**Transportable robotic timber framing cell**

**Who needs it**
- Timber-house builders want wall panels framed at or near the building site. Today panels travel half-empty on trucks, and site carpenters are scarce.
- Our buyer is an integrator who fits the cell to one customer's site, fence and tools. About 20 cells a year.

**What it must do**
- Frame and sheathe walls 2,440 mm high and 2,400 mm long in one setting.
- Work with studs and plates of 38 x 89 mm, sheets of 1,220 x 2,440 mm up to 30 kg, and nails of 3.3 x 65 mm.
- Place nails within 3 mm, and drive sheathing nails square to the sheet.
- Carry 110 kg beyond its tool, for the integrator's later tools.
- Hold at least 40 studs between refills. The site provides the sheet stack.

**Transport and set-up**
- The base with its robot passes a high-cube container door, 2,340 mm wide and 2,580 mm high, and fits an inside length of 12,030 mm. Parts that stick out may come off.
- Complete mass at most 8,500 kg.
- It rolls on a hard floor and levels out 10 mm of unevenness.

**Site connections**
- 400 V three-phase, 32 A socket; 14 kW; compressed air at 6 bar.
- Tool face to ISO 9409-1, 160 mm bolt circle, M12.
- The site's fence gate and its stops plug in.

**Safety and environment**
- Under a roof, with sawdust.
- A held sheet stays held for 30 s after the air fails.
- People loading timber can reach a stop. One person can free the robot's joints after a stop.

**Cost**
- Works cost under €300,000 per cell at this volume, with little money tied up in tooling.

---

**What the brief turns into**

The wall is wider than the container door, so it can't lie flat on the base. The robot has two loads: 30 kg sheets all day, and 110 kg for later tools. Twenty cells a year rule out costly dies.

**Getting a 2.4 m wall onto a 2.2 m base**

1. **Leaning jig.** A flat table for a 2,440 mm wall would not pass the 2,340 mm door. I stand the wall up and lean it back 10°, so 17% of its weight presses it onto the rails. The jig unbolts for transport, and its nine uprights are spliced at about mid-length.

2. **Arm, not gantry.** A gantry would have to span the standing wall, about 4 m above the floor, and be rebuilt at each site. A six-axis arm folds down. On its pedestal opposite the jig's middle, its shoulder is 2.17 m above the floor. The wall's top corner is then 2.44 m from the shoulder, and the wrist centre reaches 2.74 m.

3. **Skid.** It is 11,300 x 2,240 mm, of S355 channels welded back to back into H beams 240 mm deep. On its castors the front beam carries an estimated 36 kN m. Where it meets the middle beam only the flanges pass this on, with a section modulus of 460 cm³: 78 MPa.

4. **Standing firm.** The stretched, loaded arm tips the cell about its front feet with roughly 11 kN m. Two bolted outriggers carry 255 kg of ballast each, 3.95 m behind those feet: 510 x 9.81 x 3.95 = 19.8 kN m. They also take the jig's raking struts.

**Holding loose timber until it is nailed**

5. **Clamp beam.** The arm can't hold a stud and nail it at once. A beam on two rack axes lifts the top plate by vacuum, then pinches each stud with 500 N. Each gear motor gives 54 N m / 0.028 m = 1,930 N. The gripping face travels from 13 to 2,883 mm above the ledge rollers. Gaps of 247 mm between the capped rails of the jig's sections let its arms and motors pass.

6. **Ledge and racks.** Steel rollers at 150 mm pitch let the finished wall roll away. The tool's jaws are 80 mm wide and dip into the 100 mm gaps between rollers. Each rack slopes 10° toward a stop and has 997 mm for studs: 26 of 38 mm. A 10 m roller trough lies under the ledge.

7. **Tool.** Two struts carry a beam 675 mm ahead of the flange, so the wrist stays beside the work. A sheet gripped at its middle, 635 mm ahead, has its near edge (610 mm away) clear of the flange. The nailer sits at 45° for toe-nailing.

**What each joint must hold**

8. **Motors and reducers.** Two motor frames serve six axes: 38 N m for waist, shoulder and elbow, 11.5 N m for the wrist axes. All drive cycloidal reducers. Worst static cases with 110 kg at the vacuum face, partly from estimated masses:

| Axis | Needs, N m | Rated / peak, N m |
|---|---|---|
| Waist | acceleration only | 4,900 / 9,800 |
| Shoulder | about 8,500 | 7,000 / 17,500 |
| Elbow | about 5,300 | 4,900 / 12,250 |
| Roll | about 1,290 | 1,100 / 2,700 |
| Bend | about 1,320 | 1,080 / 3,000 |
| Turn | 192 from the load | 720 / 1,900 |

   - Bend: the load alone gives 110 x 9.81 x 0.883 = 953 N m.
   - Shoulder: the worst place is with the lower arm about 57° forward. Load and arm need about 11,100 N m there, and the spring balancer returns about 12.8 kN x 0.202 m = 2,600 N m.
   - With a 30 kg sheet, bend falls to about 630 N m and shoulder to about 5,800 N m, both within rating.
   - Brakes hold the full load: 60 x 235 = 14,100 N m at the shoulder, 14 x 118 = 1,650 N m at the bend.

9. **Backlash.** The roll pinion is split, and its halves are set against opposite tooth flanks. The 0.03 mm left at a 110 mm pitch radius moves a point 0.88 m off the axis by 0.24 mm.

10. **Power.** The arm's motors add up to 24 kW, more than the site gives. A 13 kVA drive unit feeds them all, and the controller keeps each motor within its power.

**Shaping the pieces for twenty cells a year**

11. The cost aim settles the processes. Die casting loses because its dies would be spread over 20 sets a year.
    - **Arm castings:** sand cast. Base, turning frame, lower arm, balancer housing and arm extender are ductile iron; arm housing, wrist fork and covers are A356. The lower arm has an even 14 mm wall. Seats are bored and joint faces machined. The foundry heat-treats the arm housing to T6 before that; as cast, A356 is weaker.
    - **Jig, racks, trough:** 6063 slotted profile, sawn and drilled, joined by M8 screws. Welded steel frames would need fixtures and paint, and would come apart only into larger pieces.
    - **Skid and pedestal:** sawn sections and laser-cut plate, welded. The arm's four seats are milled in one plane after welding.
    - **Gears:** turned, hobbed and induction hardened 42CrMo4.
    - **Cabinets:** laser-cut, folded DC01 with gasketed doors and filtered vents against sawdust.
    - **Caps, hose guides, small covers:** PA12 from powder, with no mould.
    - **Bought:** reducers, stators and rotors, brakes, resolvers, bearings, rack axes, rollers, grippers, nailer, drives and computers.

**Lines through a turning arm**

12. Motor leads rise through the hollow waist, and those for the elbow and beyond pass inside the lower arm. These hang in a loop at the elbow; those for the wrist continue through the roll tube. Above the waist the 40 mm process hose runs outside in split guides and enters the tube from behind. With it fitted, roll and turn are limited to 220° each way.

13. A stop cuts the drives, the brakes' supply and the working air. Vacuum has its own line behind a check valve and a 10 L receiver. From 6 to 4 bar that gives 20 L, one minute for the tool's ejector at 20 L/min. One plate gripper drawing as much from it would halve that minute, so the plate grippers have a check valve and a 10 L receiver of their own, on the taller cabinet's roof. Six buttons behind a latching key release single brakes.

**Order of assembly**

- Weld and paint the skid; fit castors, feet and outriggers.
- Bolt down the pedestal; mount cabinets, racks and trough.
- Raise the uprights; add ties, ledge, rails, rakers and clamp beam.
- Build the motors on the bench. Join base, waist reducer and turning frame, then add lower arm and balancer.
- Build the upper arm on the bench, hang it on the lower arm, then fit wrist and tool.
- Pull the cables, fill the gear cases, set the zero marks, test the stops.

For service, the gear cases have fill and drain plugs, the balancer's trunnion pins have grease nipples, and the motors unplug.

**Check against the brief**

- Wall 2,440 x 2,400 mm: met for size; the middle ledge is 2,580 mm long. Reach to every nail is to be tested.
- Timber and nails: to be tested. The sheet vacuum holds 1,200 N against 294 N when it pulls square to the sheet. On the steep jig the weight runs along the foam and only friction carries it; that grip has to be worked out, with the arm's acceleration, before release.
- Nails within 3 mm: to be tested.
- Sheathing nails square: missed in the bottom row, which goes in 10 to 20° aslant over the ledge, and at a few places just above it. The ledge must be made shallower, so that the nailer can come in square; how much depth the wall still needs on its rollers has to be worked out.
- 110 kg: missed as a continuous load. Shoulder, elbow, roll and bend exceed their rating by about 8 to 22% at worst, at under half their peak. The vacuum grippers have too little margin for it. Later tools must grip such a load mechanically and nearer the flange, and the controller must shorten the arm's reach with it; both distances have to be worked out from weighed masses.
- 40 studs: met, 52.
- Container: width met, 2,247 mm over the rack caps; length met, 11,300 mm. Height is estimated at about 2,400 mm over the hose with the arm folded and the castors and levelling feet off; to be tested. With castors on it would not pass.
- Mass: met, estimated 7,000 kg.
- Rolling: to be tested. With the ballast lifted off, a castor carries 6,500 / 4 = 1,625 kg on average, rated 2,500 kg; the worst one must be weighed.
- Levelling: met, the feet lift the cell by up to 15 mm.
- Supply: 23 A, met. 14 kW assumes a power factor of 0.88; to be tested. If it is higher, the drive unit's limit of 19 A must come down.
- Air at 6 bar: met, the nailer, grippers and ejectors are all made for it.
- Tool face: met, eleven M12 threads and a dowel on the 160 mm circle.
- Fence plug: met for the gate, whose switch and lock share a socket on the taller cabinet. Room in it for the site's own stops isn't shown; their two channels must be assigned to pins, or get a second socket.
- Sawdust: to be tested.
- Sheet held for 30 s: to be tested. Only the tool's ejector draws on its receiver. How long the second receiver holds a plate is to be tested too.
- Stops: met, on three rack posts, the cabinet and the pendant. Anywhere along the racks, the nearest post with one is within 1.9 m.
- One person frees the joints: met, since the key stays turned while that person goes to the buttons.
- Cost: not costed; castings, bought parts and hours must be priced and added up before release. Sand casting, stock profile, laser-cut plate and mould-free plastics serve it.

Remaining weak spots: heavy junctions in the aluminium castings may hold small voids, so the first ones must be inspected.

To the buyer: the model that follows still has the deep ledge, and no limits are set yet for 110 kg loads. The ledge, the sheet's grip on the steep jig and the costing hold up its release. The limits must be set before the first heavy tool is fitted.

design.py (build123d, millimetres) builds the pieces and their assembly, and ends with product, the parts list, where each made piece names the folder of its shop programs. Its other words: bodies: what moves as one, the first standing still; joins: how the copies of a body hold; joints: a tree, each at 0 in the pose drawn; stops: copies that meet at the end of a range; loops: pins that close a linkage; couples: gears, screws, belts and cables; springs: their two ends; cables: drawn only; order: each copy with the way it comes from, and how far; show: about six seconds of the product at work; yearly: how many are made in a year; spec: the ratings, loads, sizes and flows of such a product; drives: what moves each axis; tools: tool points with their payload; tolerances: datums, sizes and fits that matter, by piece. Part 1 of 7:

FILE: design.py
"""Transportable timber framing cell: a skid, a six-axis arm on a pedestal, lumber racks, a leaning jig and a clamp beam."""

import contextlib
import functools
import math
from collections import namedtuple

from build123d import *


PX, NX, PY, NY, PZ, NZ = (1, 0, 0), (-1, 0, 0), (0, 1, 0), (0, -1, 0), (0, 0, 1), (0, 0, -1)
CUT = Mode.SUBTRACT
ON_FLOOR = (Align.CENTER, Align.CENTER, Align.MIN)

# ---------------------------------------------------------------- materials and finishes
S355, S235, DC01, C45, CRMO = "structural steel S355", "mild steel S235", "steel DC01", "steel C45", "alloy steel 42CrMo4"
IRON, NYLON = "ductile iron", "PA12"
AL6063, AL6061, AL5052, A356 = "aluminium 6063-T6", "aluminium 6061-T6", "aluminium 5052-H32", "aluminium A356"  # the foundry heat-treats the arm housing to T6 before it is machined
BLACK, SLATE, WHITE = "#27282b paint", "#3d3f44 paint", "#e9e9e8 paint"
SILVER, STEEL, ZINC = "aluminium", "steel", "zinc steel"
LIME, DARK, PALE = "#b4dc28 plastic", "#18181a plastic", "#e9e9e8 plastic"
BLUE, RED = "#1f5f9f paint", "#c01c28 paint"

# ---------------------------------------------------------------- general sizes
CLEAR = {3: 3.4, 4: 4.5, 5: 5.5, 6: 6.6, 8: 9, 10: 11, 12: 13.5, 16: 17.5, 20: 22, 24: 25}
PITCH = {3: 0.5, 4: 0.7, 5: 0.8, 6: 1, 8: 1.25, 10: 1.5, 12: 1.75, 14: 1.5, 16: 2, 20: 2.5, 24: 3, 30: 3.5}
CAP_HEAD = {3: 5.5, 4: 7, 5: 8.5, 6: 10, 8: 13, 10: 16, 12: 18, 16: 24, 20: 30}
TIGHT, RING_FIT, SLIP, SEAL_FIT = 0.03, 0.02, 0.04, 0.2  # on the diameter: a hub's and a bearing ring's press, a pilot's play, a lip seal's oversize
LEAD_IN, EDGE_BREAK = 0.5, 0.4
KEYS = {16: (5, 5, 3), 20: (6, 6, 3.5), 28: (8, 7, 4)}  # DIN 6885, by shaft: width, height, depth in the shaft
CLINCH_HOLE = 8.7  # self-clinching nut M6
DOWEL_D, DOWEL_L, DOWEL_PLAY = 10, 24, 0.1  # a dowel is pressed into one piece, and has this play in the other
WHEEL_DOWEL_L, WHEEL_DOWEL_GRIP = 50, 30  # these are tight in both; the second size lies in the wheel's soft hub
PLUG_D, MARK_D = 14, 4  # screw plugs M14 x 1.5, zero marks
SLOT_W, SLOT_LIP, SLOT_ROOM, SLOT_DEPTH, SLOT_FLOOR = 8, 4, 20, 11, 14.2  # 40 series, slot 8
SLOT_AT, CORE_D, CORE_TAP, PROFILE_R, LIP_HOLE = 20, 6.8, 28, 3, 14.5

# ---------------------------------------------------------------- skid
SKID_L, SKID_W, DECK = 11300, 2240, 585
BEAM_H, BEAM_W, BEAM_WALL, END_PLATE, MIDDLE_W = 240, 230, 9, 15, 120
UNDER, BEAM_Z = DECK - BEAM_H, DECK - BEAM_H / 2
FRONT_Y, REAR_Y, END_X, MIDDLE_X = (BEAM_W - SKID_W) / 2, 770, (SKID_L - BEAM_W) / 2, 1120
SPAN = REAR_Y - FRONT_Y - 2 * BEAM_WALL
SPAN_Y = FRONT_Y + BEAM_WALL
RIGHT_RUN = (MIDDLE_X + MIDDLE_W / 2 + END_PLATE, END_X - BEAM_W / 2 - END_PLATE)
LEFT_RUN = (-RIGHT_RUN[1], MIDDLE_X - MIDDLE_W / 2 - END_PLATE)
CROSS_W, CROSS_H, FOOT_X, SEAT_X = 120, 220, 1452, 580  # a cross member has 1 of play at each flange
CROSS_AT = [MIDDLE_X + side * x for x in (SEAT_X, FOOT_X, 2950) for side in (1, -1)] + [-3300, -4700]
CORNER = (165, 150, 110)
CORNER_AT = (SKID_L / 2 - CORNER[0] / 2, 4090)
CASTOR_X, WHEEL_D, WHEEL_W, TRAIL, PAD_T = 3770, 276, 130, 70, 15
CASTOR_HOLES = [(x, y) for x in (-70, 70) for y in (-52.5, 52.5)]  # castor plate 175 x 140
FOOT_PLATE_T, BLOCK_W, BLOCK_H, FOOT_PAD_H, SPINDLE_D = 20, 430, 150, 62, 30
OUTRIGGER, OUTRIGGER_WALL, OUTRIGGER_PAD_T, OUTRIGGER_END, BALLAST = 120, 10, 25, 3130, (750, 380, 390)
OUTRIGGER_Z, OUTRIGGER_FROM = DECK + OUTRIGGER_PAD_T, REAR_Y - BEAM_W / 2
OUTRIGGER_BOLTS = [(x, y) for x in (-30, 30) for y in (-75, 75)]
BALLAST_Y, SHELF_T = OUTRIGGER_END - BALLAST[1] / 2, 10
TRAY_Y, TRAY_L, TRAY_W, TRAY_H, TRAY_END = -150, 2950, 160, 60, 930
STIFFENER_T = 12
DECK_PLATE = (480, SKID_W, 10)

# ---------------------------------------------------------------- pedestal
PEDESTAL = Pos(MIDDLE_X, -570, DECK)
DRUM_D, DRUM_WALL, PEDESTAL_H, FLANGE_D, PLATE_T = 860, 12, 805, 1100, 25
DRUM_HOLE_D, DRUM_HOLE_Z, PEDESTAL_RIBS = 130, 545, 6
PEDESTAL_CABLE, PEDESTAL_HOLE = (-150, 305), 90
SEAT_PLATE, SEAT_Y = (SEAT_X - (MIDDLE_W + CROSS_W) / 2, 860), 110
PAD_D, PAD_CUT, BASE_DOWEL = 190, 2, (20, 40)  # the milled seats of the arm's feet, and their two dowels

# ---------------------------------------------------------------- jig: x along it, y toward its back, z up its slope
LEAN = 10
JIG = Pos(MIDDLE_X, 765, DECK) * Rot(-LEAN, 0, 0)
BAY, SECTION_X = 1015, 2900
UPRIGHTS = [c + k * BAY for c in (-SECTION_X, 0, SECTION_X) for k in (-1, 0, 1)]
UPRIGHT_FOOT, PIVOT_U, SPLICE_U, UPRIGHT_TOP, SPLICE_T, STRAP_T = 30, 65, 1990, 3705, 10, 6
FOOT_GAP, FOOT_WALL = 81, 6  # an upright has 1 of play in its foot, for paint and scatter
RAIL_PITCH, STAND_OFF = 406.4, 250
RAILS = [1098 + k * RAIL_PITCH for k in range(7)]
OUTER_RAIL, MIDDLE_RAIL = (1575, 4322), (-1320, 1320)
TIES, TIE_L, GUSSET, GUSSET_HOLE = (395, 1820, 3205), SECTION_X + BAY + 40, 78, 45
ARM_U, ARM_L, BRACE = 845, 750, 270
LEDGE_Y, LEDGE_U = (-270, -700), ARM_U + 60
OUTER_LEDGE, MIDDLE_LEDGE = (1620, 4336), (-1290, 1290)
ROLLER_D, ROLLER_PITCH, ROLLER_UP, ROLLER_PIN, ROLLER_STUB = 50, 150, 12, 12, 22  # a spindle reaches the core of its rail
LEDGE_TOP, RAIL_FACE = LEDGE_U + ROLLER_UP + ROLLER_D / 2, -STAND_OFF - 52
ROLLER_L = LEDGE_Y[0] - LEDGE_Y[1] - 40
STAY_X, STAY = FOOT_X, (350, 3245)
RAKE, RAKER_Y = 27, 225
RAKER_HEADS, RAKER_L = (3130, 1700), 2994
RAKERS = {name: (head, RAKER_L - (RAKER_HEADS[0] - head) * math.cos(math.radians(LEAN)) / math.cos(math.radians(RAKE - LEAN))) for name, head in zip(("Long raker", "Short raker"), RAKER_HEADS)}
RAKER_HEAD_HOLES, STAY_HOLES = (30, 90), (-15, -75)
RUNG_AT, REAR_TIE_AT = 360, {"Long raker": 1713, "Short raker": 470}
LIFT_X, LIFT_POST, LIFT_RANGE = 1542, (350, 4160), (-600, 2270)
CARRIAGE_U, CARRIAGE_L, CARRIAGE_T, CARRIAGE_PLATE_T = 1725, 250, 25, 12
PINION_D, RACK_W = 56, 16
PINION_AT = (-(PINION_D + RACK_W) / 2 - 0.5, 20)
CLAMP_L, CLAMP_H, CLAMP_D, CLAMP_WALL, CLAMP_U, CLAMP_ARM, CLAMP_ARM_X = 2980, 125, 60, 6, 1635, 285, 1410
# Vacuum grippers hold a wall's plates: the top plate under the clamp beam, and the bottom plate by its back edge on the ledge
PLATE_FOAM, FOAM_SQUEEZE, BEAM_GRIPPER_T = (360, 32, 10), 3, 10
BEAM_GRIPPERS, BEAM_GRIPPER_SCREWS, LEDGE_GRIPPERS, LEDGE_GRIPPER_SCREWS = (-900, 0, 900), (-190, 190), (-675, 675), (-150, 150)
STUD_T, WALL_H = 38, 2440

# ---------------------------------------------------------------- racks and trough
RACKS = {"Right": (2067, 3316, 4790), "Left": (-4390, -2517, -1057)}
RACK_X = sorted(x for xs in RACKS.values() for x in xs)
BEARER_U, BEARER = 189, (-1947, -660)
TRACK_H, STOP_Y = 32, -950
POSTS = {"Front post": -860, "Rear post": -310}
POST_FOOT, SILL, SILL_HOLES, POST_PLATE_PITCH, RACK_TIE_DROP = UNDER + 20, (15, 100), (25, 65), 60, 100
SILL_Z = BEAM_Z + (SILL[1] - CROSS_H) / 2
TROUGH, TROUGH_WALL_L, TROUGH_WALL_T, TROUGH_ROLLERS = (-4500, 5500), 2500, 3, range(200, 2500, 500)
TROUGH_ROLLER_U, TROUGH_END_X, TROUGH_BAR_U = 138, 5455, -45
TROUGH_REAR = -195
TROUGH_FRONT = TROUGH_REAR - 40 - 2 * TROUGH_WALL_T - ROLLER_L
LEGS = {"Front": (TROUGH_FRONT, -325, 3), "Rear": (TROUGH_REAR, -245, 232)}  # place, foot, top
WALLS = {"Front": (3, 165), "Rear": (110, 272)}
WALL_SCREWS = range(50, 2500, 600)
TROUGH_JOINT = 0  # the two rails of a side meet on a pair of legs of their own, behind the pedestal
SILL_X, END_STRAP_U = sorted([*RACK_X, TROUGH_JOINT]), {"Front": -30, "Rear": -5}

# ---------------------------------------------------------------- cabinets and guard
CABINET_X, CABINET_D, CABINET_T, CABINET_LID, CABINET_LIP = -5440, 345, 2, 3, 28
GASKET_T, DOOR_GAP = 3, 2
CABINETS = {"Low": (-765, 630, 895), "Tall": (125, 1125, 1108)}  # middle, width, height
GUARD_X, GUARD_Y, GUARD_H, GUARD_MID, GUARD_TUBE = -5222, (-1095, -68, 959), 1940, 955, 50

# ---------------------------------------------------------------- arm: x forward, y to its left, z up
SHOULDER, LOWER_ARM, ELBOW_UP, FOREARM, WRIST = (320, 0, 780), 1135, 200, 1592.5, 230
POSE = {"waist": -6, "shoulder": -47, "elbow": 47}
AXES = {"waist": (-170, 170), "shoulder": (-65, 85), "elbow": (-180, 70), "roll": (-300, 300), "bend": (-130, 130), "turn": (-360, 360)}
F0 = PEDESTAL * Pos(0, 0, PEDESTAL_H) * Rot(0, 0, 180)
F1 = F0 * Rot(0, 0, POSE["waist"])
F2 = F1 * Pos(SHOULDER) * Rot(0, POSE["shoulder"], 0)
F3 = F2 * Pos(0, 0, LOWER_ARM) * Rot(0, POSE["elbow"], 0)
F4 = F3 * Pos(FOREARM, 0, ELBOW_UP)  # at the wrist centre
F6 = F4 * Pos(WRIST, 0, 0)

Motor = namedtuple("Motor", "name frame shield body rear cover spigot bolt bolt_at tie tie_r stator rotor stack bearing seal shaft end key hub brake grams")
LARGE = Motor("Large", 175, 20, 140, 17, 96, 130, 12, 72, 5, 87.5, 160, 104.6, 100, (30, 62, 16), 47, 28, 55, 22, 36, (135, 43, 25), (11500, 5400, 3600))
SMALL = Motor("Small", 110, 14, 106, 12, 62, 80, 8, 46, 4, 54.5, 98, 65, 80, (17, 40, 12), 30, 16, 40, 16, 22, (80, 28, 15), (3200, 1750, 900))
SHRINK, STATOR_PIN = 0.09, (6, 12)  # a stator is shrunk into its housing, and pinned against turning when that grows hot
RESOLVER = (52, 30, 12, 18)  # size 21: outside, air gap, bore, length

Reducer = namedtuple("Reducer", "size flange_d spigot carrier length flange bolt_r bolts bolt out_r outs out bore ratio rated kg")
RV_WAIST = Reducer("500C", 570, 440, 396, 165, (25, 55), 262, 20, 12, 178, 16, 16, 112, 37.3, 4900, 150)
RV_SHOULDER = Reducer("700N", 395, 353, 315, 170, (75, 110), 187, 16, 12, 130, 12, 16, 46, 235, 7000, 102)
RV_ELBOW = Reducer("500N", 325, 284, 253, 137, (60, 90), 152, 16, 12, 100, 10, 16, 46, 220, 4900, 57)
RV_BEND = Reducer("125N", 221, 186, 160, 76, (2, 20), 102, 12, 8, 62, 8, 10, 30, 81, 1225, 14)
RV_SMALL = Reducer("80N", 189, 160, 136, 74, (25, 45), 87, 12, 8, 38, 12, 10, 30, 81, 784, 9.3)

BASE_D, BASE_H, NOSE, FOOT_AT, BASE_FOOT_H = 590, 165, (-565, 220, 40, 222), 245, 45
STOP_X, STOP_D, STOP_SHANK = -322, 36, 30
WAIST_Z = BASE_H - RV_WAIST.flange[0]
FRAME_Z, FRAME_TOP = WAIST_Z + RV_WAIST.length, 412
WAIST_GEARS, WAIST_GEAR_Z, WAIST_MOTOR_ANGLE = (2.5, 116, 24), 350, 135  # module, wheel, pinion
CABLE_TUBE = (86, 76, 265)
CHEEK, SHOULDER_MOTOR_Y, SHOULDER_RV_Y = (-20, 130), 80, 55
RELEASE_BOX, RELEASE_AT = (180, 136, 62), (262, CHEEK[1] + 4, 520)
RELEASE_BOARD, MEASURING_BOARD = (116, 76), (140, 100)
BRAKE_FEED, BRAKE_PLUG_X = -24.5, 48.5  # on the release board
FEED_PLUG, RESOLVER_PLUGS, PLUG_H, CELL_AT = (-58, 24), [(x, -38) for x in range(-50, 51, 20)], 7, (27, 33)  # on the measuring board
BUTTONS = [(x, y) for x in (-12, 12) for y in (-18, 0, 18)]
TRUNNION, EAR_IN, EAR_OUT, EAR_BORE, TRUNNION_D, CRANK = (-349, -194, 665), 184, 227, 70, 50, 210
BALANCER_D, BALANCER_BORE, BALANCER, BALANCER_CAP_D, ROD_D, ROD_L, ROD_END_L = 316, 288, (-170, 323, 345, 385), 370, 50, 522, 70
HUB_Y, HEAD_Y = -148, -315  # screw faces at the lower arm's two ends
ELBOW_MOTOR_Y, ELBOW_RV_Y = -120, -145
BARREL_D, BARREL, TAPER_BEARING = 224, (-175, 250), (120, 180, 38)  # 32024
ROLL_GEARS, ROLL_MOTOR_X, ROLL_RV_X, ROLL_FACE = (4, 55, 38), -132, -150, 56  # module, wheel, pinion
ROLL_Y = ROLL_GEARS[0] * (ROLL_GEARS[1] + ROLL_GEARS[2]) / 2
CASE_R, COVER_END, CONE_L = (142, 118), -335, 75
TUBE_BORE, EXTENDER, EXTENDER_D, JOINT_D, JOINT_T = 80, (276, 1072.5), 170, 216, 20
FORK_REAR, FORK_GAP, FORK_BOSS, FORK_W, CROTCH = EXTENDER[1] - FOREARM, 102, 78, 130, -255
NOSE_R, COVER_H = {1: 104, -1: 120}, {1: 24, -1: 65}
BEND_MOTOR_X, BEND_BELT, BELT_Y, BEND_BEARING = -345, (8, 32, 22, 20), -161, (70, 110, 20)  # 8M belt: pitch, teeth, teeth, width; 6014
TILT, TILT_W, TILT_H, TILT_BORE, TURN_RV_X = (-98, 118), 152, 146, 124, 131
HOSE_D, FLOOR_LINE = 40, 22

# ---------------------------------------------------------------- tool, from the flange
ADAPTER_L, TOOL_PLATE_T, STRUT_AT, TOOL_COVER = 88, 20, (90, 30), (124, 480, 2)  # the cover's height, length and thickness
TOOL_BEAM, TOOL_WALL, TOOL_UP, TOOL_BACK = (60, 880, 125), 8, 50, 675
NECK, TOOL_FRONT = ADAPTER_L + TOOL_PLATE_T, TOOL_BACK + TOOL_BEAM[0]
GRIPPER_X, GRIPPER, JAW_STROKE = 1.5 * ROLLER_PITCH, (80, 80, 120), 30  # each gripper can dip between two of the ledge's rollers
FORK_HEEL, FORK_SLOPE, FORK_POST_L, TINE_L = (-188, 225), 12, 175, 460


# ================================================================ features
PIECES, MAKERS, FEATURES_OF = {}, {}, {}
FEATURES = []  # the machined features of the piece that is being built
STOCK = 0  # machining stock, while a casting is built as it leaves the sand


def register(name, entry, make):
    @functools.cache
    def build():
        FEATURES.clear()
        part = make()
        FEATURES_OF[name] = list(FEATURES)
        return part

    PIECES[name], MAKERS[name] = entry, build
    return build


def features(name):
    MAKERS[name]()
    return FEATURES_OF[name]


def made(name, material, finish):
    return functools.partial(register, name, {"folder": name.lower().replace(" ", "_").replace("-", "_"), "material": material, "finish": finish})


def bought(name, what, finish, **more):
    return functools.partial(register, name, {"bought": what, "finish": finish, **more})


def as_cast(make, stock):
    """The casting before it is machined: pads on its faces, its seats undersize, no holes."""
    global STOCK
    STOCK = stock
    raw = make.__wrapped__()
    STOCK = 0
    return raw


def sin(degrees):
    return math.sin(math.radians(degrees))


def cos(degrees):
    return math.cos(math.radians(degrees))


def tan(degrees):
    return math.tan(math.radians(degrees))


def driven(d):
    """The size of a pin or bush that is driven into a bore of d."""
    return d + min(round(0.002 * d, 2), 0.09)


def warm_seat(d):
    """The bore for a bearing ring of d in an aluminium casting, which grows away from it by as much in 40 K."""
    return d - round(0.00045 * d, 2)


def back(way):
    return tuple(-v for v in way)


def at(origin, z=PZ, x=None):
    return Plane(origin, z_dir=z, x_dir=x).location


def point(frame, p):
    return tuple((frame * Pos(p)).position)


def heading(frame, way):
    return tuple(Vector(point(frame, way)) - frame.position)


def circle(count, r, z=0, start=0, frame=Pos(), skip=()):
    """The points of a bolt circle about the frame's z."""
    return [point(frame, (r * cos(start + 360 * k / count), r * sin(start + 360 * k / count), z)) for k in range(count) if k not in skip]


def shifted(points, way, distance):
    return [tuple(Vector(p) + Vector(way) * distance) for p in points]


def block(xs, ys, zs, mode=Mode.ADD, r=0, axis=Axis.Z):
    box = Solid.make_box(*(abs(b - a) for a, b in (xs, ys, zs)), Plane((min(xs), min(ys), min(zs))))
    add(box.fillet(r, box.edges().filter_by(axis)) if r else box, mode=mode)


def boss(start, way, d, length, mode=Mode.ADD, end_d=None):
    plane = Plane(start, z_dir=way)
    add(Solid.make_cone(d / 2, end_d / 2, length, plane) if end_d else Solid.make_cylinder(d / 2, length, plane), mode=mode)


def outline(points, r=0):
    face = Face(Wire.make_polygon(points))
    face = face if face.normal_at().Z > 0 else Face(Wire.make_polygon(points[::-1]))
    return face.fillet_2d(r, face.vertices()) if r else face


def rounded(w, h, r, centre=(0, 0)):
    return outline([(centre[0] + sx * w / 2, centre[1] + sy * h / 2) for sx, sy in ((-1, -1), (1, -1), (1, 1), (-1, 1))], r)


def oblong(length, width):
    return belted(width / 2, length - width, width / 2).moved(Pos((width - length) / 2, 0))


def belted(r0, x1, r1):
    """The outline round a circle r0 at the origin and a circle r1 at x1."""
    c = (r0 - r1) / x1
    s = math.sqrt(1 - c * c)
    a, b = (r0 * c, r0 * s), (x1 + r1 * c, r1 * s)
    low_a, low_b = (a[0], -a[1]), (b[0], -b[1])
    return Face(Wire([Edge.make_three_point_arc(a, (-r0, 0), low_a), Edge.make_line(low_a, low_b), Edge.make_three_point_arc(low_b, (x1 + r1, 0), b), Edge.make_line(b, a)]))


def prism(face, frame, length, mode=Mode.ADD):
    extrude(frame * face, amount=length, dir=heading(frame, PZ), mode=mode)


def holes(points, out, d, depth, kind="drill"):
    """Holes into the face that looks along out; kind is drill, ream, tap, or tap through."""
    if not STOCK:
        add([Solid.make_cylinder(d / 2, depth, Plane(p, z_dir=back(out))) for p in points], mode=CUT)
        FEATURES.extend({"kind": kind, "at": tuple(p), "out": tuple(out), "d": d, "depth": depth} for p in points)


def clearance(points, out, size, depth):
    holes(points, out, CLEAR[size], depth)


def tapped(points, out, size, depth, through=False):
    holes(points, out, size, depth, "tap through" if through else "tap")


def tooling(points, out, depth):
    """Holes that hold a casting on its fixture."""
    holes(points, out, CLEAR[6], depth, "tooling")


def counterbores(points, out, d, depth):
    holes(points, out, d, depth, "counterbore")


def zero_mark(p, out):
    """One of the two marks that stand in line when an axis is at its zero, where its count of turns is set"""
    holes([p], out, MARK_D, 3)


def oil_ports(ports):
    """Fill and drain holes; each is its mouth, the way out, and the wall to pass"""
    for p, out, wall in ports:
        if wall > 20:
            holes([p], out, 8, wall + 1)
        tapped([p], out, PLUG_D, 16 if wall > 20 else wall + 1, wall <= 20)


def seat(centre, out, d, depth, through=False, above=0):
    """A bored seat with its lead-in; above clears what stands over its mouth."""
    mouth = Vector(centre) + Vector(out) * (above + STOCK)
    boss(mouth, back(out), d - 2 * STOCK, depth + above + STOCK - (0 if through else STOCK), CUT)
    if not STOCK:
        if not above:
            boss(centre, back(out), d + 2 * LEAD_IN, LEAD_IN, CUT, d)
        FEATURES.append({"kind": "seat", "at": tuple(centre), "out": tuple(out), "d": d, "depth": depth, "through": through, "above": above})


def spot_face(centre, out, d, depth):
    if not STOCK:
        boss(centre, back(out), d, depth, CUT)
        FEATURES.append({"kind": "spot", "at": shifted([centre], out, -depth)[0], "out": tuple(out), "d": d, "stock": depth})


def faced(part, centre, out, d):
    """Marks the flat face there, d across, as machined."""
    plane = Plane(centre, z_dir=out)
    flats = [f for f in part.faces().filter_by(plane) if abs(plane.to_local_coords(f.center()).Z) < 1e-3 and (f.center() - plane.origin).length < d / 2]
    if STOCK:
        add([Solid.extrude(f, Vector(out) * STOCK) for f in flats])
    else:
        FEATURES.append({"kind": "face", "at": tuple(centre), "out": tuple(out), "flats": flats})


def broken(part, centre, out, size=EDGE_BREAK, openings=True):
    """Breaks the cut edges that a hand or a cable meets on the flat face there: its outline, and its slots and large holes."""
    if not STOCK:
        plane = Plane(centre, z_dir=out)
        face = max((f for f in part.faces().filter_by(plane) if abs(plane.to_local_coords(f.center()).Z) < 1e-3), key=lambda f: f.area)
        wires = [face.outer_wire(), *(w for w in face.inner_wires() if openings and w.length > 100)]
        chamfer([e for w in wires for e in w.edges()], size)
        FEATURES.append({"kind": "broken", "at": tuple(centre), "out": tuple(out), "wires": wires, "size": size})


def deburred(builder, t):
    """Breaks the edges on both faces of a plate."""
    broken(builder.part, (0, 0, t), PZ)
    broken(builder.part, (0, 0, 0), NZ)


def turned(*points, edge=LEAD_IN):
    """Revolves (diameter, z) points about z and breaks the outside corners."""
    ring = [Vector(d / 2, z) for d, z in points]
    if sum(a.cross(b).Z for a, b in zip(ring, ring[1:] + ring[:1])) < 0:
        ring.reverse()
    profile = []
    for a, b, c in zip(ring[-1:] + ring[:-1], ring, ring[1:] + ring[:1]):
        u, v = (b - a).normalized(), (c - b).normalized()
        room = min((b - a).length, (c - b).length) > 2.4 * edge
        profile += [b - u * edge, b + v * edge] if edge and b.X > 0 and u.cross(v).Z > 0.99 and room else [b]
    revolve(Plane.XZ * Face(Wire.make_polygon(profile)), Axis.Z)
    FEATURES.append({"kind": "turned", "profile": [(p.X, p.Y) for p in profile]})


def tube(d, bore, z0, z1, edge=LEAD_IN):
    turned((bore, z0), (d, z0), (d, z1), (bore, z1), edge=edge)


def plate(face, t):
    """Flat stock cut to an outline, lying on z = 0."""
    extrude(face, amount=t, dir=PZ)
    FEATURES.append({"kind": "plate", "face": face, "t": t})


def folded(path, t, r, length):
    """Sheet folded along z; path is its middle line in x and y."""
    wire = Wire.make_polygon(path, close=False)
    corners = [v for v in wire.vertices() if all((Vector(v) - Vector(end)).length > 1e-6 for end in (path[0], path[-1]))]
    wire = wire.fillet_2d(r + t / 2, corners)
    strips = [Face.make_surface_from_curves(*(Edge.make_three_point_arc(*q) if e.geom_type == GeomType.CIRCLE else Edge.make_line(q[0], q[2])
              for q in ([e @ s + (e % s).cross(Vector(PZ)) * side * t / 2 for s in (0, 0.5, 1)] for side in (1, -1)))) for e in wire.edges()]
    add([Solid.extrude(Face(f.outer_wire()), (0, 0, length)) for f in strips])
    FEATURES.append({"kind": "folded", "path": path, "t": t, "r": r, "length": length})


def stock(face, length, section, bevels=(0, 0)):
    """A sawn length along z; a bevel moves its end by tan(angle) x y."""
    extra = 60 * any(bevels)
    extrude(Pos(0, 0, -extra * bool(bevels[0])) * face, amount=length + extra * sum(map(bool, bevels)), dir=PZ)
    for angle, z, keep in zip(bevels, (0, length), (Keep.TOP, Keep.BOTTOM)):
        if angle:
            split(bisect_by=Plane((0, 0, z), z_dir=(0, -sin(angle), cos(angle))), keep=keep)
    FEATURES.append({"kind": "sawn", "section": section, "length": length, "bevels": bevels})


def box_section(w, h, wall, length, r=None):
    r = r or 1.5 * wall
    stock(rounded(w, h, r) - rounded(w - 2 * wall, h - 2 * wall, r - wall), length, {"type": "box", "w": w, "h": h, "wall": wall, "r": r})


def channel(w, h, wall, length):
    a, b = w / 2, w / 2 - wall
    stock(outline([(-a, 0), (a, 0), (a, h), (b, h), (b, wall), (-b, wall), (-b, h), (-a, h)]), length, {"type": "channel", "w": w, "h": h, "wall": wall})


def slot_lines(size):
    return [0] if size == 40 else [-SLOT_AT, SLOT_AT]


def cores(w, h):
    return [(x, y) for x in slot_lines(w) for y in slot_lines(h)]


@functools.cache
def slotted_section(w, h):
    slope = SLOT_DEPTH - (SLOT_ROOM - SLOT_FLOOR) / 2
    half = [(SLOT_W / 2, -1), (SLOT_W / 2, SLOT_LIP), (SLOT_ROOM / 2, SLOT_LIP), (SLOT_ROOM / 2, slope), (SLOT_FLOOR / 2, SLOT_DEPTH)]
    slot = outline(half + [(-x, y) for x, y in half[::-1]])
    cuts = [Rot(0, 0, a) * Pos(x, -depth / 2) * slot for a, width, depth in ((0, w, h), (90, h, w), (180, w, h), (270, h, w)) for x in slot_lines(width)]
    cuts += [Pos(p) * Face(Wire.make_circle(CORE_D / 2)) for p in cores(w, h)]
    if w == h == 80:
        cuts.append(outline([point(Rot(0, 0, a), p) for a in (0, 90, 180, 270) for p in ((36, -7.5), (36, 7.5), (13, 7.5), (13, 13), (7.5, 13))[:2] + ((18, 7.5), (7.5, 18))]))
    elif w == 80:
        cuts.append(rounded(15, 32, 0))
    return rounded(w, h, PROFILE_R).cut(*cuts).face()


def profile(w, h, length, tap=(), bevels=(0, 0)):
    """Slotted aluminium along z; tap lists the cores that are threaded, as (x, y, z of the end)."""
    stock(slotted_section(w, h), length, {"type": "polygon", "face": slotted_section(w, h)}, bevels)
    for p in tap:
        tapped([p], PZ if p[2] else NZ, 8, CORE_TAP)


def sunk(points, out, depth, both=False):
    """M8 holes across a profile, whose screw heads lie on the slot's floor."""
    holes(points, out, LIP_HOLE, SLOT_LIP)
    if both:
        holes(shifted(points, out, -depth), back(out), LIP_HOLE, SLOT_LIP)
    clearance(points, out, 8, depth)


def involute(module, teeth, z0, z1, backlash=0.15):
    """Cuts spur teeth, the first on +x, into the blank."""
    pitch_r = module * teeth / 2
    base, tip, root = pitch_r * cos(20), pitch_r + module, pitch_r - 1.25 * module
    unwound = lambda r: math.tan(a := math.acos(min(1, base / r))) - a
    half = lambda r: (math.pi * module / 2 - backlash) / (2 * pitch_r) + unwound(pitch_r) - unwound(r)
    start, over = max(base, root), tip + 0.3
    polar = lambda r, a: (r * math.cos(a), r * math.sin(a))
    radii = (start, (start + over) / 2, over)
    left, right = [polar(r, half(r)) for r in radii], [polar(r, 2 * math.pi / teeth - half(r)) for r in radii]
    floor = [left[0], *([polar(root, half(start)), polar(root, 2 * math.pi / teeth - half(start))] if start > root else []), right[0]]
    gap = Face(Wire([Edge.make_three_point_arc(*left), Edge.make_line(left[2], right[2]), Edge.make_three_point_arc(*right), *(Edge.make_line(a, b) for a, b in zip(floor, floor[1:]))]))
    add([Pos(0, 0, z0) * Rot(0, 0, 360 * k / teeth) * Solid.extrude(gap, (0, 0, z1 - z0)) for k in range(teeth)], mode=CUT)
    FEATURES.append({"kind": "teeth", "module": module, "teeth": teeth, "from": z0, "to": z1, "backlash": backlash})


def keyway(shaft, z0, z1):
    width, height, depth = KEYS[shaft]
    block((0, top := shaft / 2 + height - depth + 0.3), (-width / 2, width / 2), (z0, z1), CUT)
    FEATURES.append({"kind": "keyway", "w": width, "to": top, "from": z0, "end": z1})


def fitted_key(shaft, z0, z1, side=1):
    """The key that a bought shaft comes with."""
    width, height, depth = KEYS[shaft]
    block((0, side * (shaft / 2 + height - depth)), (-width / 2, width / 2), (z0, z1))


# ================================================================ standard parts
def make_screw(head, size, length):
    with BuildPart() as p:
        if head == "ISO4017":
            extrude(hexagon(1.5 * size), amount=0.625 * size)
            top = 0
        elif head == "ISO7380":
            top, d = 0.55 * size, {5: 9.5, 6: 10.5, 8: 14}[size]
            turned((0, 0), (d, 0), (d, 0.15 * top), (0.9 * d, 0.4 * top), (0.7 * d, 0.8 * top), (0.5 * d, top), (0, top), edge=0)
        else:
            top = size
            turned((0, 0), (CAP_HEAD[size], 0), (CAP_HEAD[size], 0.9 * top), (0.9 * CAP_HEAD[size], top), (0, top), edge=0)
        boss((0, 0, 0), NZ, size, length)
        if top:
            prism(hexagon(0.62 * size if head == "ISO7380" else 0.78 * size), Pos(0, 0, top / 2), top, CUT)
    return p.part


def hexagon(across):
    return outline(circle(6, across / 2 / cos(30)))


def make_lock_nut(size, across, body, height):
    with BuildPart() as p:
        extrude(hexagon(across), amount=body)
        boss((0, 0, body), PZ, 0.94 * across, height - body, end_d=0.8 * across)
        boss((0, 0, 0), PZ, size, height, CUT)
    return p.part


for size, *sizes in ((4, 7, 3.2, 5), (6, 10, 5.2, 7), (8, 13, 6.8, 9.2), (12, 18, 10.8, 14.4)):
    bought(f"Lock nut M{size}", f"ISO10511 M{size}", ZINC)(functools.partial(make_lock_nut, size, *sizes))


@bought("Clinch nut", "CLINCH M6", ZINC)
def make_clinch_nut():
    with BuildPart() as p:
        turned((6, -0.9), (CLINCH_HOLE, -0.9), (CLINCH_HOLE, 0), (11, 0), (11, 4), (6, 4), edge=0)
    return p.part


def make_tapping_screw(d, length, head):
    with BuildPart() as p:
        turned((0, -length), (0.2 * d, -length), (d, 0.8 * d - length), (d, 0), (head, 0), (head, 0.47 * d), (0.66 * head, 0.8 * d), (0, 0.8 * d), edge=0)
    return p.part


bought("Board screw", "TAPPING 2.9x9.5", ZINC)(functools.partial(make_tapping_screw, 2.9, 9.5, 5.5))
bought("Cap screw", "TAPPING 4.2x19", ZINC)(functools.partial(make_tapping_screw, 4.2, 19, 8))


def make_grommet(hole, t, ways):
    """Lies in a hole through a wall of t under z = 0; ways are x, y and the diameter of what passes."""
    with BuildPart() as p:
        turned((0, 2), (hole + 8, 2), (hole + 8, 0), (1.02 * hole, 0), (1.02 * hole, -t), (0, -t), edge=0)
        for x, y, d in ways:
            boss((x, y, 2), NZ, d + 0.4, t + 2, CUT)
    return p.part


def make_dowel(d, length):
    with BuildPart() as p:
        tube(d, 0, 0, length, d / 10)
    return p.part


for name, *sizes in (("Base dowel", *BASE_DOWEL), ("Joint dowel", DOWEL_D, DOWEL_L), ("Wheel dowel", DOWEL_D, WHEEL_DOWEL_L), ("Flange dowel", 12, 24), ("Stator pin", *STATOR_PIN)):
    bought(name, "ISO2338 {}x{}".format(*sizes), STEEL)(functools.partial(make_dowel, *sizes))


@bought("Oil plug", "taper screw plug DIN 906 M14 x 1.5, with sealant", ZINC, material="steel", threads=[{"male": True, "d": PLUG_D, "pitch": PITCH[PLUG_D], "from": [0, 0, -1], "to": [0, 0, -11]}])
def make_oil_plug():
    with BuildPart() as p:
        tube(PLUG_D, 0, -11, -1)
        prism(hexagon(7), Pos(0, 0, -6), 5, CUT)
    return p.part


@bought("Slot nut", "slot nut 8 M8", ZINC, material="steel")
def make_slot_nut():
    """Lies under the lips of a slot that runs along x; z = 0 is the profile's face."""
    with BuildPart() as p:
        prism(outline([(-9, -SLOT_LIP), (9, -SLOT_LIP), (9, -7.5), (6.5, -10), (-6.5, -10), (-9, -7.5)]), at((-10, 0, 0), PX, PY), 20)
        tapped([(0, 0, -SLOT_LIP)], PZ, 8, 6, True)
    return p.part


# ================================================================ skid
# Each H beam is two channels welded back to back, and the long side is two lengths
@made("End beam", S355, BLACK)
def make_end_beam():
    with BuildPart() as p:
        channel(BEAM_H, BEAM_W / 2, BEAM_WALL, SKID_W)
    return p.part


@made("Right side beam", S355, BLACK)
def make_right_side_beam():
    with BuildPart() as p:
        channel(BEAM_H, BEAM_W / 2, BEAM_WALL, RIGHT_RUN[1] - RIGHT_RUN[0])
    return p.part


@made("Left side beam", S355, BLACK)
def make_left_side_beam():
    with BuildPart() as p:
        channel(BEAM_H, BEAM_W / 2, BEAM_WALL, (LEFT_RUN[1] - LEFT_RUN[0]) / 2)
    return p.part


@made("Middle beam", S355, BLACK)
def make_middle_beam():
    with BuildPart() as p:
        channel(BEAM_H, MIDDLE_W / 2, BEAM_WALL, REAR_Y - FRONT_Y + BEAM_W)
    return p.part


@made("Beam end plate", S355, BLACK)
def make_beam_end_plate():
    with BuildPart() as p:
        plate(rounded(BEAM_H, BEAM_W, 0), END_PLATE)
    return p.part


@made("Cross member", S355, BLACK)
def make_cross_member():
    with BuildPart() as p:
        box_section(CROSS_W, CROSS_H, 6, SPAN)
    return p.part


@bought("Corner block", "weld-on corner casting with oval holes", BLACK, material="cast steel")
def make_corner_block():
    w, d, h = CORNER
    with BuildPart() as p:
        block((-w / 2, w / 2), (-d / 2, d / 2), (-h, 0), r=8)
        block((20 - w / 2, w / 2 - 20), (20 - d / 2, d / 2 - 20), (15 - h, -12), CUT)
        prism(rounded(48, 72, 23.5), at((0, -d / 2, -h / 2), PY, PX), d, CUT)
        prism(rounded(48, 72, 23.5), at((-w / 2, 0, -h / 2), PX, PY), w, CUT)
    return p.part


@made("Castor pad", S355, BLACK)
def make_castor_pad():
    with BuildPart() as p:
        plate(rounded(220, 190, 10), PAD_T)
        tapped([(x, y, 0) for x, y in CASTOR_HOLES], NZ, 12, PAD_T, True)
    return p.part


CASTOR = "heavy castor 276 x 130, polyurethane on aluminium, 2500 kg"
CASTOR_PLATE_T = 12


@bought("Castor fork", CASTOR, "#6a6c6e paint", material="steel")
def make_castor_fork():
    drop, half = UNDER - PAD_T - WHEEL_D / 2, WHEEL_W / 2 + 3
    with BuildPart() as p:
        block((-87.5, 87.5), (-70, 70), (-CASTOR_PLATE_T, 0), r=10)
        boss((0, 0, 0), NZ, 120, 34)
        block((-55, 55), (-half - 8, half + 8), (-44, -32))
        for y in (half + 8, -half):
            prism(outline([(-55, -32), (75, -32), (TRAIL + 30, -drop - 30), (TRAIL - 22, -drop - 30), (-55, -75)], 8), at((0, y, 0), NY, PX), 8)
        boss((TRAIL, -half - 20, -drop), PY, 30, 2 * half + 40)
        clearance([(x, y, 0) for x, y in CASTOR_HOLES], PZ, 12, CASTOR_PLATE_T)
    return p.part


@bought("Castor hub", CASTOR, SILVER, material="aluminium")
def make_castor_hub():
    w, rim = WHEEL_W / 2, WHEEL_D - 30
    with BuildPart() as p:
        turned((30.1, -w - 2.5), (70, -w - 2.5), (80, -12), (rim - 30, -12), (rim - 20, -w), (rim, -w), (rim, w), (rim - 20, w), (rim - 30, 12), (80, 12), (70, w + 2.5), (30.1, w + 2.5), edge=0)
        for a in range(0, 360, 60):
            prism(rounded(rim / 2 - 35, 12, 0, (rim / 4 + 12, 0)), Pos(0, 0, 8 - w) * Rot(0, 0, a), WHEEL_W - 16)
    return p.part


@bought("Castor tyre", CASTOR, "#c9ab3c plastic", material="polyurethane")
def make_castor_tyre():
    with BuildPart() as p:
        w = WHEEL_W / 2
        turned((WHEEL_D - 30, -w), (WHEEL_D, -w), (WHEEL_D, -4), (WHEEL_D - 8, 0), (WHEEL_D, 4), (WHEEL_D, w), (WHEEL_D - 30, w), edge=4)  # a groove round the middle of the tread
    return p.part


@made("Foot plate", S355, BLACK)
def make_foot_plate():
    with BuildPart() as p:
        plate(rounded(240, 200, 10), FOOT_PLATE_T)
        clearance([(0, 0, 0)], NZ, 24, FOOT_PLATE_T)
    return p.part


# The spindle turns by its flats: its pin is loose in the foot plate, and its thread runs in the pad's nut, 15 up or down.
LEVELLER = "screw jack M30 with a pin of 24, on a rubber pad 340 x 340 with steel nut, 5000 kg"
SPINDLE_END = 17
SPINDLE_L = UNDER - FOOT_PLATE_T - BLOCK_H - SPINDLE_END


@bought("Levelling spindle", LEVELLER, ZINC, material="steel")
def make_levelling_spindle():
    with BuildPart() as p:
        turned((0, 18), (24, 18), (24, 0), (SPINDLE_D, 0), (SPINDLE_D, -SPINDLE_L), (0, -SPINDLE_L))
        for side in (1, -1):
            block((side * 12, side * SPINDLE_D), (-SPINDLE_D, SPINDLE_D), (-32, -12), CUT)
    return p.part


@bought("Levelling pad", LEVELLER, "#303136 plastic", material="rubber")
def make_levelling_pad():
    with BuildPart() as p:
        loft([Pos(0, 0, z) * rounded(w, w, 0) for z, w in ((0, 345), (12, 335), (FOOT_PAD_H, 215))], ruled=True)
        boss((0, 0, SPINDLE_END - 15), PZ, SPINDLE_D, FOOT_PAD_H, CUT)
    return p.part


@bought("Foot block", "concrete pad stone 430 x 430 x 150", "#77787a paint", material="concrete", grams=64000)
def make_foot_block():
    with BuildPart() as p:
        Box(BLOCK_W, BLOCK_W, BLOCK_H, align=ON_FLOOR)
        chamfer(p.edges(), 4)
    return p.part


@made("Outrigger pad", S355, BLACK)
def make_outrigger_pad():
    with BuildPart() as p:
        plate(rounded(150, 200, 10), OUTRIGGER_PAD_T)
        tapped([(x, y, OUTRIGGER_PAD_T) for x, y in OUTRIGGER_BOLTS], PZ, 16, OUTRIGGER_PAD_T, True)
    return p.part


@made("Web stiffener", S355, BLACK)
def make_web_stiffener():
    """Stands in the rear beam under an outrigger's pad, in line with a cross member."""
    with BuildPart() as p:
        plate(outline([(0, -CROSS_H / 2), (100, -CROSS_H / 2), (100, CROSS_H / 2), (0, CROSS_H / 2)]), STIFFENER_T)
    return p.part


@made("Outrigger", S355, BLACK)
def make_outrigger():
    with BuildPart() as p:
        box_section(OUTRIGGER, OUTRIGGER, OUTRIGGER_WALL, OUTRIGGER_END - OUTRIGGER_FROM)
        bolts = [(x, OUTRIGGER / 2, BEAM_W / 2 + y) for x, y in OUTRIGGER_BOLTS]
        holes(bolts, PY, 26, OUTRIGGER_WALL + 2)  # the screws' heads pass the top wall
        clearance(shifted(bolts, PY, -OUTRIGGER), NY, 16, OUTRIGGER_WALL + 2)
    return p.part


@made("Outrigger leg", S355, BLACK)
def make_outrigger_leg():
    with BuildPart() as p:
        box_section(OUTRIGGER, OUTRIGGER, OUTRIGGER_WALL, OUTRIGGER_Z - UNDER)
    return p.part


@made("Ballast shelf", S355, BLACK)
def make_ballast_shelf():
    with BuildPart() as p:
        plate(rounded(BALLAST[0] - 50, BALLAST[1] - 20, 10), SHELF_T)
        deburred(p, SHELF_T)
        tooling([(x, y, SHELF_T) for x in (-250, 250) for y in (-120, 120)], PZ, SHELF_T)  # they also drain it
    return p.part


@bought("Ballast block", "concrete ballast block 750 x 380 x 390", "#5d5e5c paint", material="concrete", grams=255000)
def make_ballast_block():
    with BuildPart() as p:
        Box(*BALLAST, align=ON_FLOOR)
        chamfer(p.edges(), 5)
    return p.part


@made("Cable tray", S235, BLACK)
def make_cable_tray():
    with BuildPart() as p:
        channel(TRAY_W, TRAY_H, 3, TRAY_L)
    return p.part


@made("Rack sill", S355, BLACK)
def make_rack_sill():
    with BuildPart() as p:
        stock(rounded(*SILL, 0), SPAN, {"type": "rect", "w": SILL[0], "h": SILL[1]})
        tapped([(-SILL[0] / 2, z - SILL_Z, y - SPAN_Y) for y, z in sill_screws()], NX, 8, SILL[0], True)
    return p.part


def sill_screws():
    """Where the posts and the trough's legs are screwed to a sill, as y and z."""
    return [(y, POST_FOOT + h) for y in POSTS.values() for h in SILL_HOLES] + [point(JIG, (0, y, foot + h))[1:] for y, foot, _ in LEGS.values() for h in SILL_HOLES]


@made("Upright foot", S235, BLACK)
def make_upright_foot():
    width, height = FOOT_GAP + 2 * FOOT_WALL, point(JIG, (0, 40, PIVOT_U))[2] - DECK
    with BuildPart() as p:
        channel(width, round(height) + 23, FOOT_WALL, 100)
        clearance([(width / 2, height, 50)], PX, 12, width)
    return p.part


# ================================================================ pedestal
PEDESTAL_BOLTS = [(490 * sin(35 * (k - 3.5)), 490 * cos(35 * (k - 3.5)), 0) for k in range(8)]  # in the rim, as far round as the front beam
BASE_PADS, BASE_DOWELS = circle(4, FOOT_AT / cos(45), 0, 45), circle(2, FOOT_AT / cos(45), 0, 45)
DRUM_H, SUNK = PEDESTAL_H + PAD_CUT - 2 * PLATE_T, 16
BASE_BOLTS = [point(Rot(0, 0, a), p) for a in range(0, 360, 90) for p in ((FOOT_AT + 52, FOOT_AT, 0), (FOOT_AT, FOOT_AT + 52, 0))]


@made("Seat plate", S355, BLACK)
def make_seat_plate():
    with BuildPart() as p:
        edge = rounded(*SEAT_PLATE, 0, (MIDDLE_W / 2 + SEAT_PLATE[0] / 2, SEAT_Y))
        plate(Face(edge.outer_wire(), [Pos(-PEDESTAL_CABLE[0], PEDESTAL_CABLE[1]) * Wire.make_circle(PEDESTAL_HOLE / 2 + 10)]), PLATE_T)
        tapped([(x, y, PLATE_T) for x, y, _ in PEDESTAL_BOLTS if x > 0], PZ, 16, PLATE_T, True)
    return p.part


@made("Pedestal flange", S355, SLATE)
def make_pedestal_flange():
    with BuildPart() as p:
        plate(Face(Wire.make_circle(FLANGE_D / 2), [Pos(PEDESTAL_CABLE) * Wire.make_circle(PEDESTAL_HOLE / 2), Wire.make_circle(150)]), PLATE_T)
        deburred(p, PLATE_T)
        clearance(shifted(PEDESTAL_BOLTS, PZ, PLATE_T), PZ, 16, PLATE_T)
        counterbores(shifted(PEDESTAL_BOLTS, PZ, PLATE_T), PZ, 26, SUNK)  # the heads lie flush
        tooling(circle(6, 400, PLATE_T), PZ, PLATE_T)
    return p.part

@made("Pedestal drum", S355, SLATE)
def make_pedestal_drum():
    height = DRUM_H
    with BuildPart() as p:
        tube(DRUM_D, DRUM_D - 2 * DRUM_WALL, 0, height, 0)
        block((-DRUM_D, 0), (-0.5, 0.5), (0, height), CUT)  # root gap of the seam
        spread = math.tan(DRUM_HOLE_D / (DRUM_D - DRUM_WALL))  # the hole is cut in the flat, and rolled with it
        loft([at((x, 0, DRUM_HOLE_Z), PX, PY) * Face(Wire.make_ellipse(x * spread, DRUM_HOLE_D / 2)) for x in (DRUM_D / 2 - 25, DRUM_D / 2 + 5)], mode=CUT)
    return p.part


@made("Pedestal rib", S355, SLATE)
def make_pedestal_rib():
    with BuildPart() as p:
        plate(outline([(0, 0), (130, 0), (130, 25), (25, 400), (0, 400)]), 12)
    return p.part


@made("Pedestal top", S355, "#b9babc paint")
def make_pedestal_top():
    with BuildPart() as p:
        plate(Face(Wire.make_circle(DRUM_D / 2), [Wire.make_circle(250)]), PLATE_T)
        broken(p.part, (0, 0, PLATE_T), PZ)
        counterbores(shifted(BASE_PADS, PZ, PLATE_T), PZ, PAD_D, PAD_CUT)  # milled in one plane after welding
        tapped(shifted(BASE_BOLTS, PZ, left := PLATE_T - PAD_CUT), PZ, 24, left, True)
        holes(shifted(BASE_DOWELS, PZ, left), PZ, BASE_DOWEL[0], left, "ream")
        tooling(circle(4, 290, PLATE_T), PZ, PLATE_T)
    return p.part


# ================================================================ jig
SPLICE_SCREWS, SPLICE_COVER_SCREWS = (-40, 40), ((-SLOT_AT, -25), (SLOT_AT, 75))


@made("Lower upright", AL6063, SILVER)
def make_lower_upright():
    with BuildPart() as p:
        profile(80, 80, SPLICE_U - UPRIGHT_FOOT)
        sunk([(SLOT_AT, 40, u - UPRIGHT_FOOT) for u in RAILS if u < SPLICE_U] + [(x, 40, ARM_U + SLOT_AT - UPRIGHT_FOOT) for x in slot_lines(80)], PY, 80, True)
        clearance([(40, y, SPLICE_U + SPLICE_SCREWS[0] - UPRIGHT_FOOT) for y in slot_lines(80)], PX, 8, 80)
        clearance([(40, 0, PIVOT_U - UPRIGHT_FOOT)], PX, 12, 80)
    return p.part


@made("Upper upright", AL6063, SILVER)
def make_upper_upright():
    with BuildPart() as p:
        profile(80, 80, UPRIGHT_TOP - SPLICE_U)
        sunk([(SLOT_AT, 40, u - SPLICE_U) for u in RAILS if u > SPLICE_U], PY, 80, True)
        clearance([(40, y, SPLICE_SCREWS[1]) for y in slot_lines(80)], PX, 8, 80)
    return p.part


@made("Splice plate", AL5052, SILVER)
def make_splice_plate():
    with BuildPart() as p:
        plate(rounded(80, 220, 4), SPLICE_T)
        clearance([(-SLOT_AT, u, SPLICE_T) for u in SPLICE_SCREWS], PZ, 8, SPLICE_T)
        tapped([(SLOT_AT, u, SPLICE_T) for u in SPLICE_SCREWS], PZ, 8, SPLICE_T, True)
    return p.part


@made("Splice cover", AL5052, SILVER)
def make_splice_cover():
    """Bridges an upright's joint on its front, above the stand-off."""
    with BuildPart() as p:
        plate(outline([(-40, -55), (40, -55), (40, 110), (-40, 110)], 4), STRAP_T)
        clearance([(*q, STRAP_T) for q in SPLICE_COVER_SCREWS], PZ, 8, STRAP_T)
    return p.part


@made("Stand-off", AL6063, SILVER)
def make_stand_off():
    with BuildPart() as p:
        profile(40, 40, STAND_OFF, [(0, 0, 0), (0, 0, STAND_OFF)])
    return p.part


def rail(ends, uprights):
    with BuildPart() as p:
        profile(40, 40, ends[1] - ends[0])
        sunk([(0, -20, x + SLOT_AT - ends[0]) for x in uprights], NY, 40)
    return p.part


@made("Outer rail", AL6063, SILVER)
def make_outer_rail():
    return rail(OUTER_RAIL, UPRIGHTS[6:])


@made("Middle rail", AL6063, SILVER)
def make_middle_rail():
    return rail(MIDDLE_RAIL, UPRIGHTS[3:6])


def tee_foot(length):
    """The foot by which a strip slides into the slot of the face y = 0."""
    neck, wing = SLOT_W / 2 - 0.1, SLOT_ROOM / 2 - 2
    half = [(neck, -1), (neck, SLOT_LIP), (wing, SLOT_LIP), (wing, SLOT_LIP + 2)]
    extrude(outline(half + [(-x, y) for x, y in half[::-1]]), amount=length, dir=PZ)


def roller_row(length, width, low, high, pitch=33):
    """Small rollers in a row along z, standing out toward -y."""
    count = int(length // pitch)
    first = (length - count * pitch) / 2
    tops = [Edge.make_three_point_arc((low, first + k * pitch + 4), (high, first + (k + 0.5) * pitch), (low, first + (k + 1) * pitch - 4)) for k in range(count)]
    ends = [(low, 0), *(tuple(e @ s)[:2] for e in tops for s in (0, 1)), (low, length)]
    rest = [(low, length), (low - 2, length), (low - 2, 0), (low, 0)]
    lines = [Edge.make_line(a, b) for a, b in [*zip(ends[::2], ends[1::2]), *zip(rest, rest[1:])]]
    prism(Face(Wire(tops + lines)), at((width / 2, 0, 0), NX, NY), width)


def roller_strip(length):
    with BuildPart() as p:
        block((-17, 17), (-5, 0), (0, length))
        tee_foot(length)
        roller_row(length, 26, 5, 12)
    return p.part


@bought("Outer roller strip", "roller strip for slot 8, 2747 long", DARK, material="acetal")
def make_outer_roller_strip():
    return roller_strip(OUTER_RAIL[1] - OUTER_RAIL[0])


@bought("Middle roller strip", "roller strip for slot 8, 2640 long", DARK, material="acetal")
def make_middle_roller_strip():
    return roller_strip(MIDDLE_RAIL[1] - MIDDLE_RAIL[0])


def end_cap(w, h):
    with BuildPart() as p:
        extrude(rounded(w, h, PROFILE_R), amount=4)
        d = CORE_D - 0.6  # the pegs centre the cap, and glue holds it
        for x, y in cores(w, h):
            boss((x, y, 0), NZ, d, 9)
            boss((x, y, -9), NZ, d, 1, end_d=d - 1)
    return p.part


@made("Small cap", NYLON, LIME)
def make_small_cap():
    return end_cap(40, 40)


register("Grey cap", {**PIECES["Small cap"], "finish": "#c4c5c6 plastic"}, make_small_cap.__wrapped__)


@made("Flat cap", NYLON, LIME)
def make_flat_cap():
    return end_cap(80, 40)


@made("Large cap", NYLON, LIME)
def make_large_cap():
    return end_cap(80, 80)


TIE_SCREWS = [(x, u) for x in (STAY_X - SLOT_AT, LIFT_X + SLOT_AT) for u in slot_lines(80)]


@made("Tie", AL6063, SILVER)
def make_tie():
    with BuildPart() as p:
        profile(80, 80, TIE_L)
        clearance([(u, 40, x) for x, u in TIE_SCREWS], PY, 8, 80)
    return p.part


@bought("Gusset", "die-cast angle bracket 8, 80 x 80 x 36", SILVER, material="aluminium")
def make_gusset():
    """Its flanges lie on y = 0 and z = 0."""
    with BuildPart() as p:
        prism(outline([(0, 0), (GUSSET, 0), (GUSSET, 10), (10, GUSSET), (0, GUSSET)]), at((-18, 0, 0), PX, PY), 36)
        block((-14, 14), (10, GUSSET), (10, GUSSET), CUT)
        clearance([(0, 10, GUSSET_HOLE)], PY, 8, 10)
        clearance([(0, 40 + SLOT_AT, 10)], PZ, 8, 10)
    return p.part


@made("Ledge arm", AL6063, SILVER)
def make_ledge_arm():
    with BuildPart() as p:
        profile(80, 80, ARM_L, [(x, SLOT_AT, 0) for x in slot_lines(80)])
    return p.part


BRACE_MID = BRACE - 20 / cos(45)
BRACE_L = BRACE_MID / cos(45)
BRACE_ENDS = [(0, (0, sin(45), cos(45))), (BRACE_L, (0, sin(45), -cos(45)))]


@made("Knee brace", AL6063, SILVER)
def make_knee_brace():
    with BuildPart() as p:
        profile(80, 40, BRACE_L, bevels=(-45, 45))
        for z, out in BRACE_ENDS:
            ends = [(x, 0, z) for x in slot_lines(80)]
            holes(shifted(ends, out, 40), out, 14, 30, "counterbore")
            clearance(shifted(ends, out, 10), out, 8, 10)
    return p.part


def roller_places(ends):
    count = int((ends[1] - ends[0] - 60) // ROLLER_PITCH)
    return [(ends[0] + ends[1]) / 2 + (k - count / 2) * ROLLER_PITCH for k in range(count + 1)]


def ledge_screws(ends, uprights):
    """Each arm's slot that lies further from a roller."""
    return [max((x + s for s in slot_lines(80)), key=lambda v: min(abs(v - r) for r in roller_places(ends))) for x in uprights]


def ledge_rail(ends, uprights):
    with BuildPart() as p:
        profile(40, 40, ends[1] - ends[0])
        clearance([(0, 20, x - ends[0]) for x in ledge_screws(ends, uprights)], PY, 8, 40)
        holes([(20, ROLLER_UP, x - ends[0]) for x in roller_places(ends)], PX, ROLLER_PIN + 0.2, 40)
    return p.part


@made("Outer ledge rail", AL6063, SILVER)
def make_outer_ledge_rail():
    return ledge_rail(OUTER_LEDGE, UPRIGHTS[6:])


@made("Middle ledge rail", AL6063, SILVER)
def make_middle_ledge_rail():
    return ledge_rail(MIDDLE_LEDGE, UPRIGHTS[3:6])
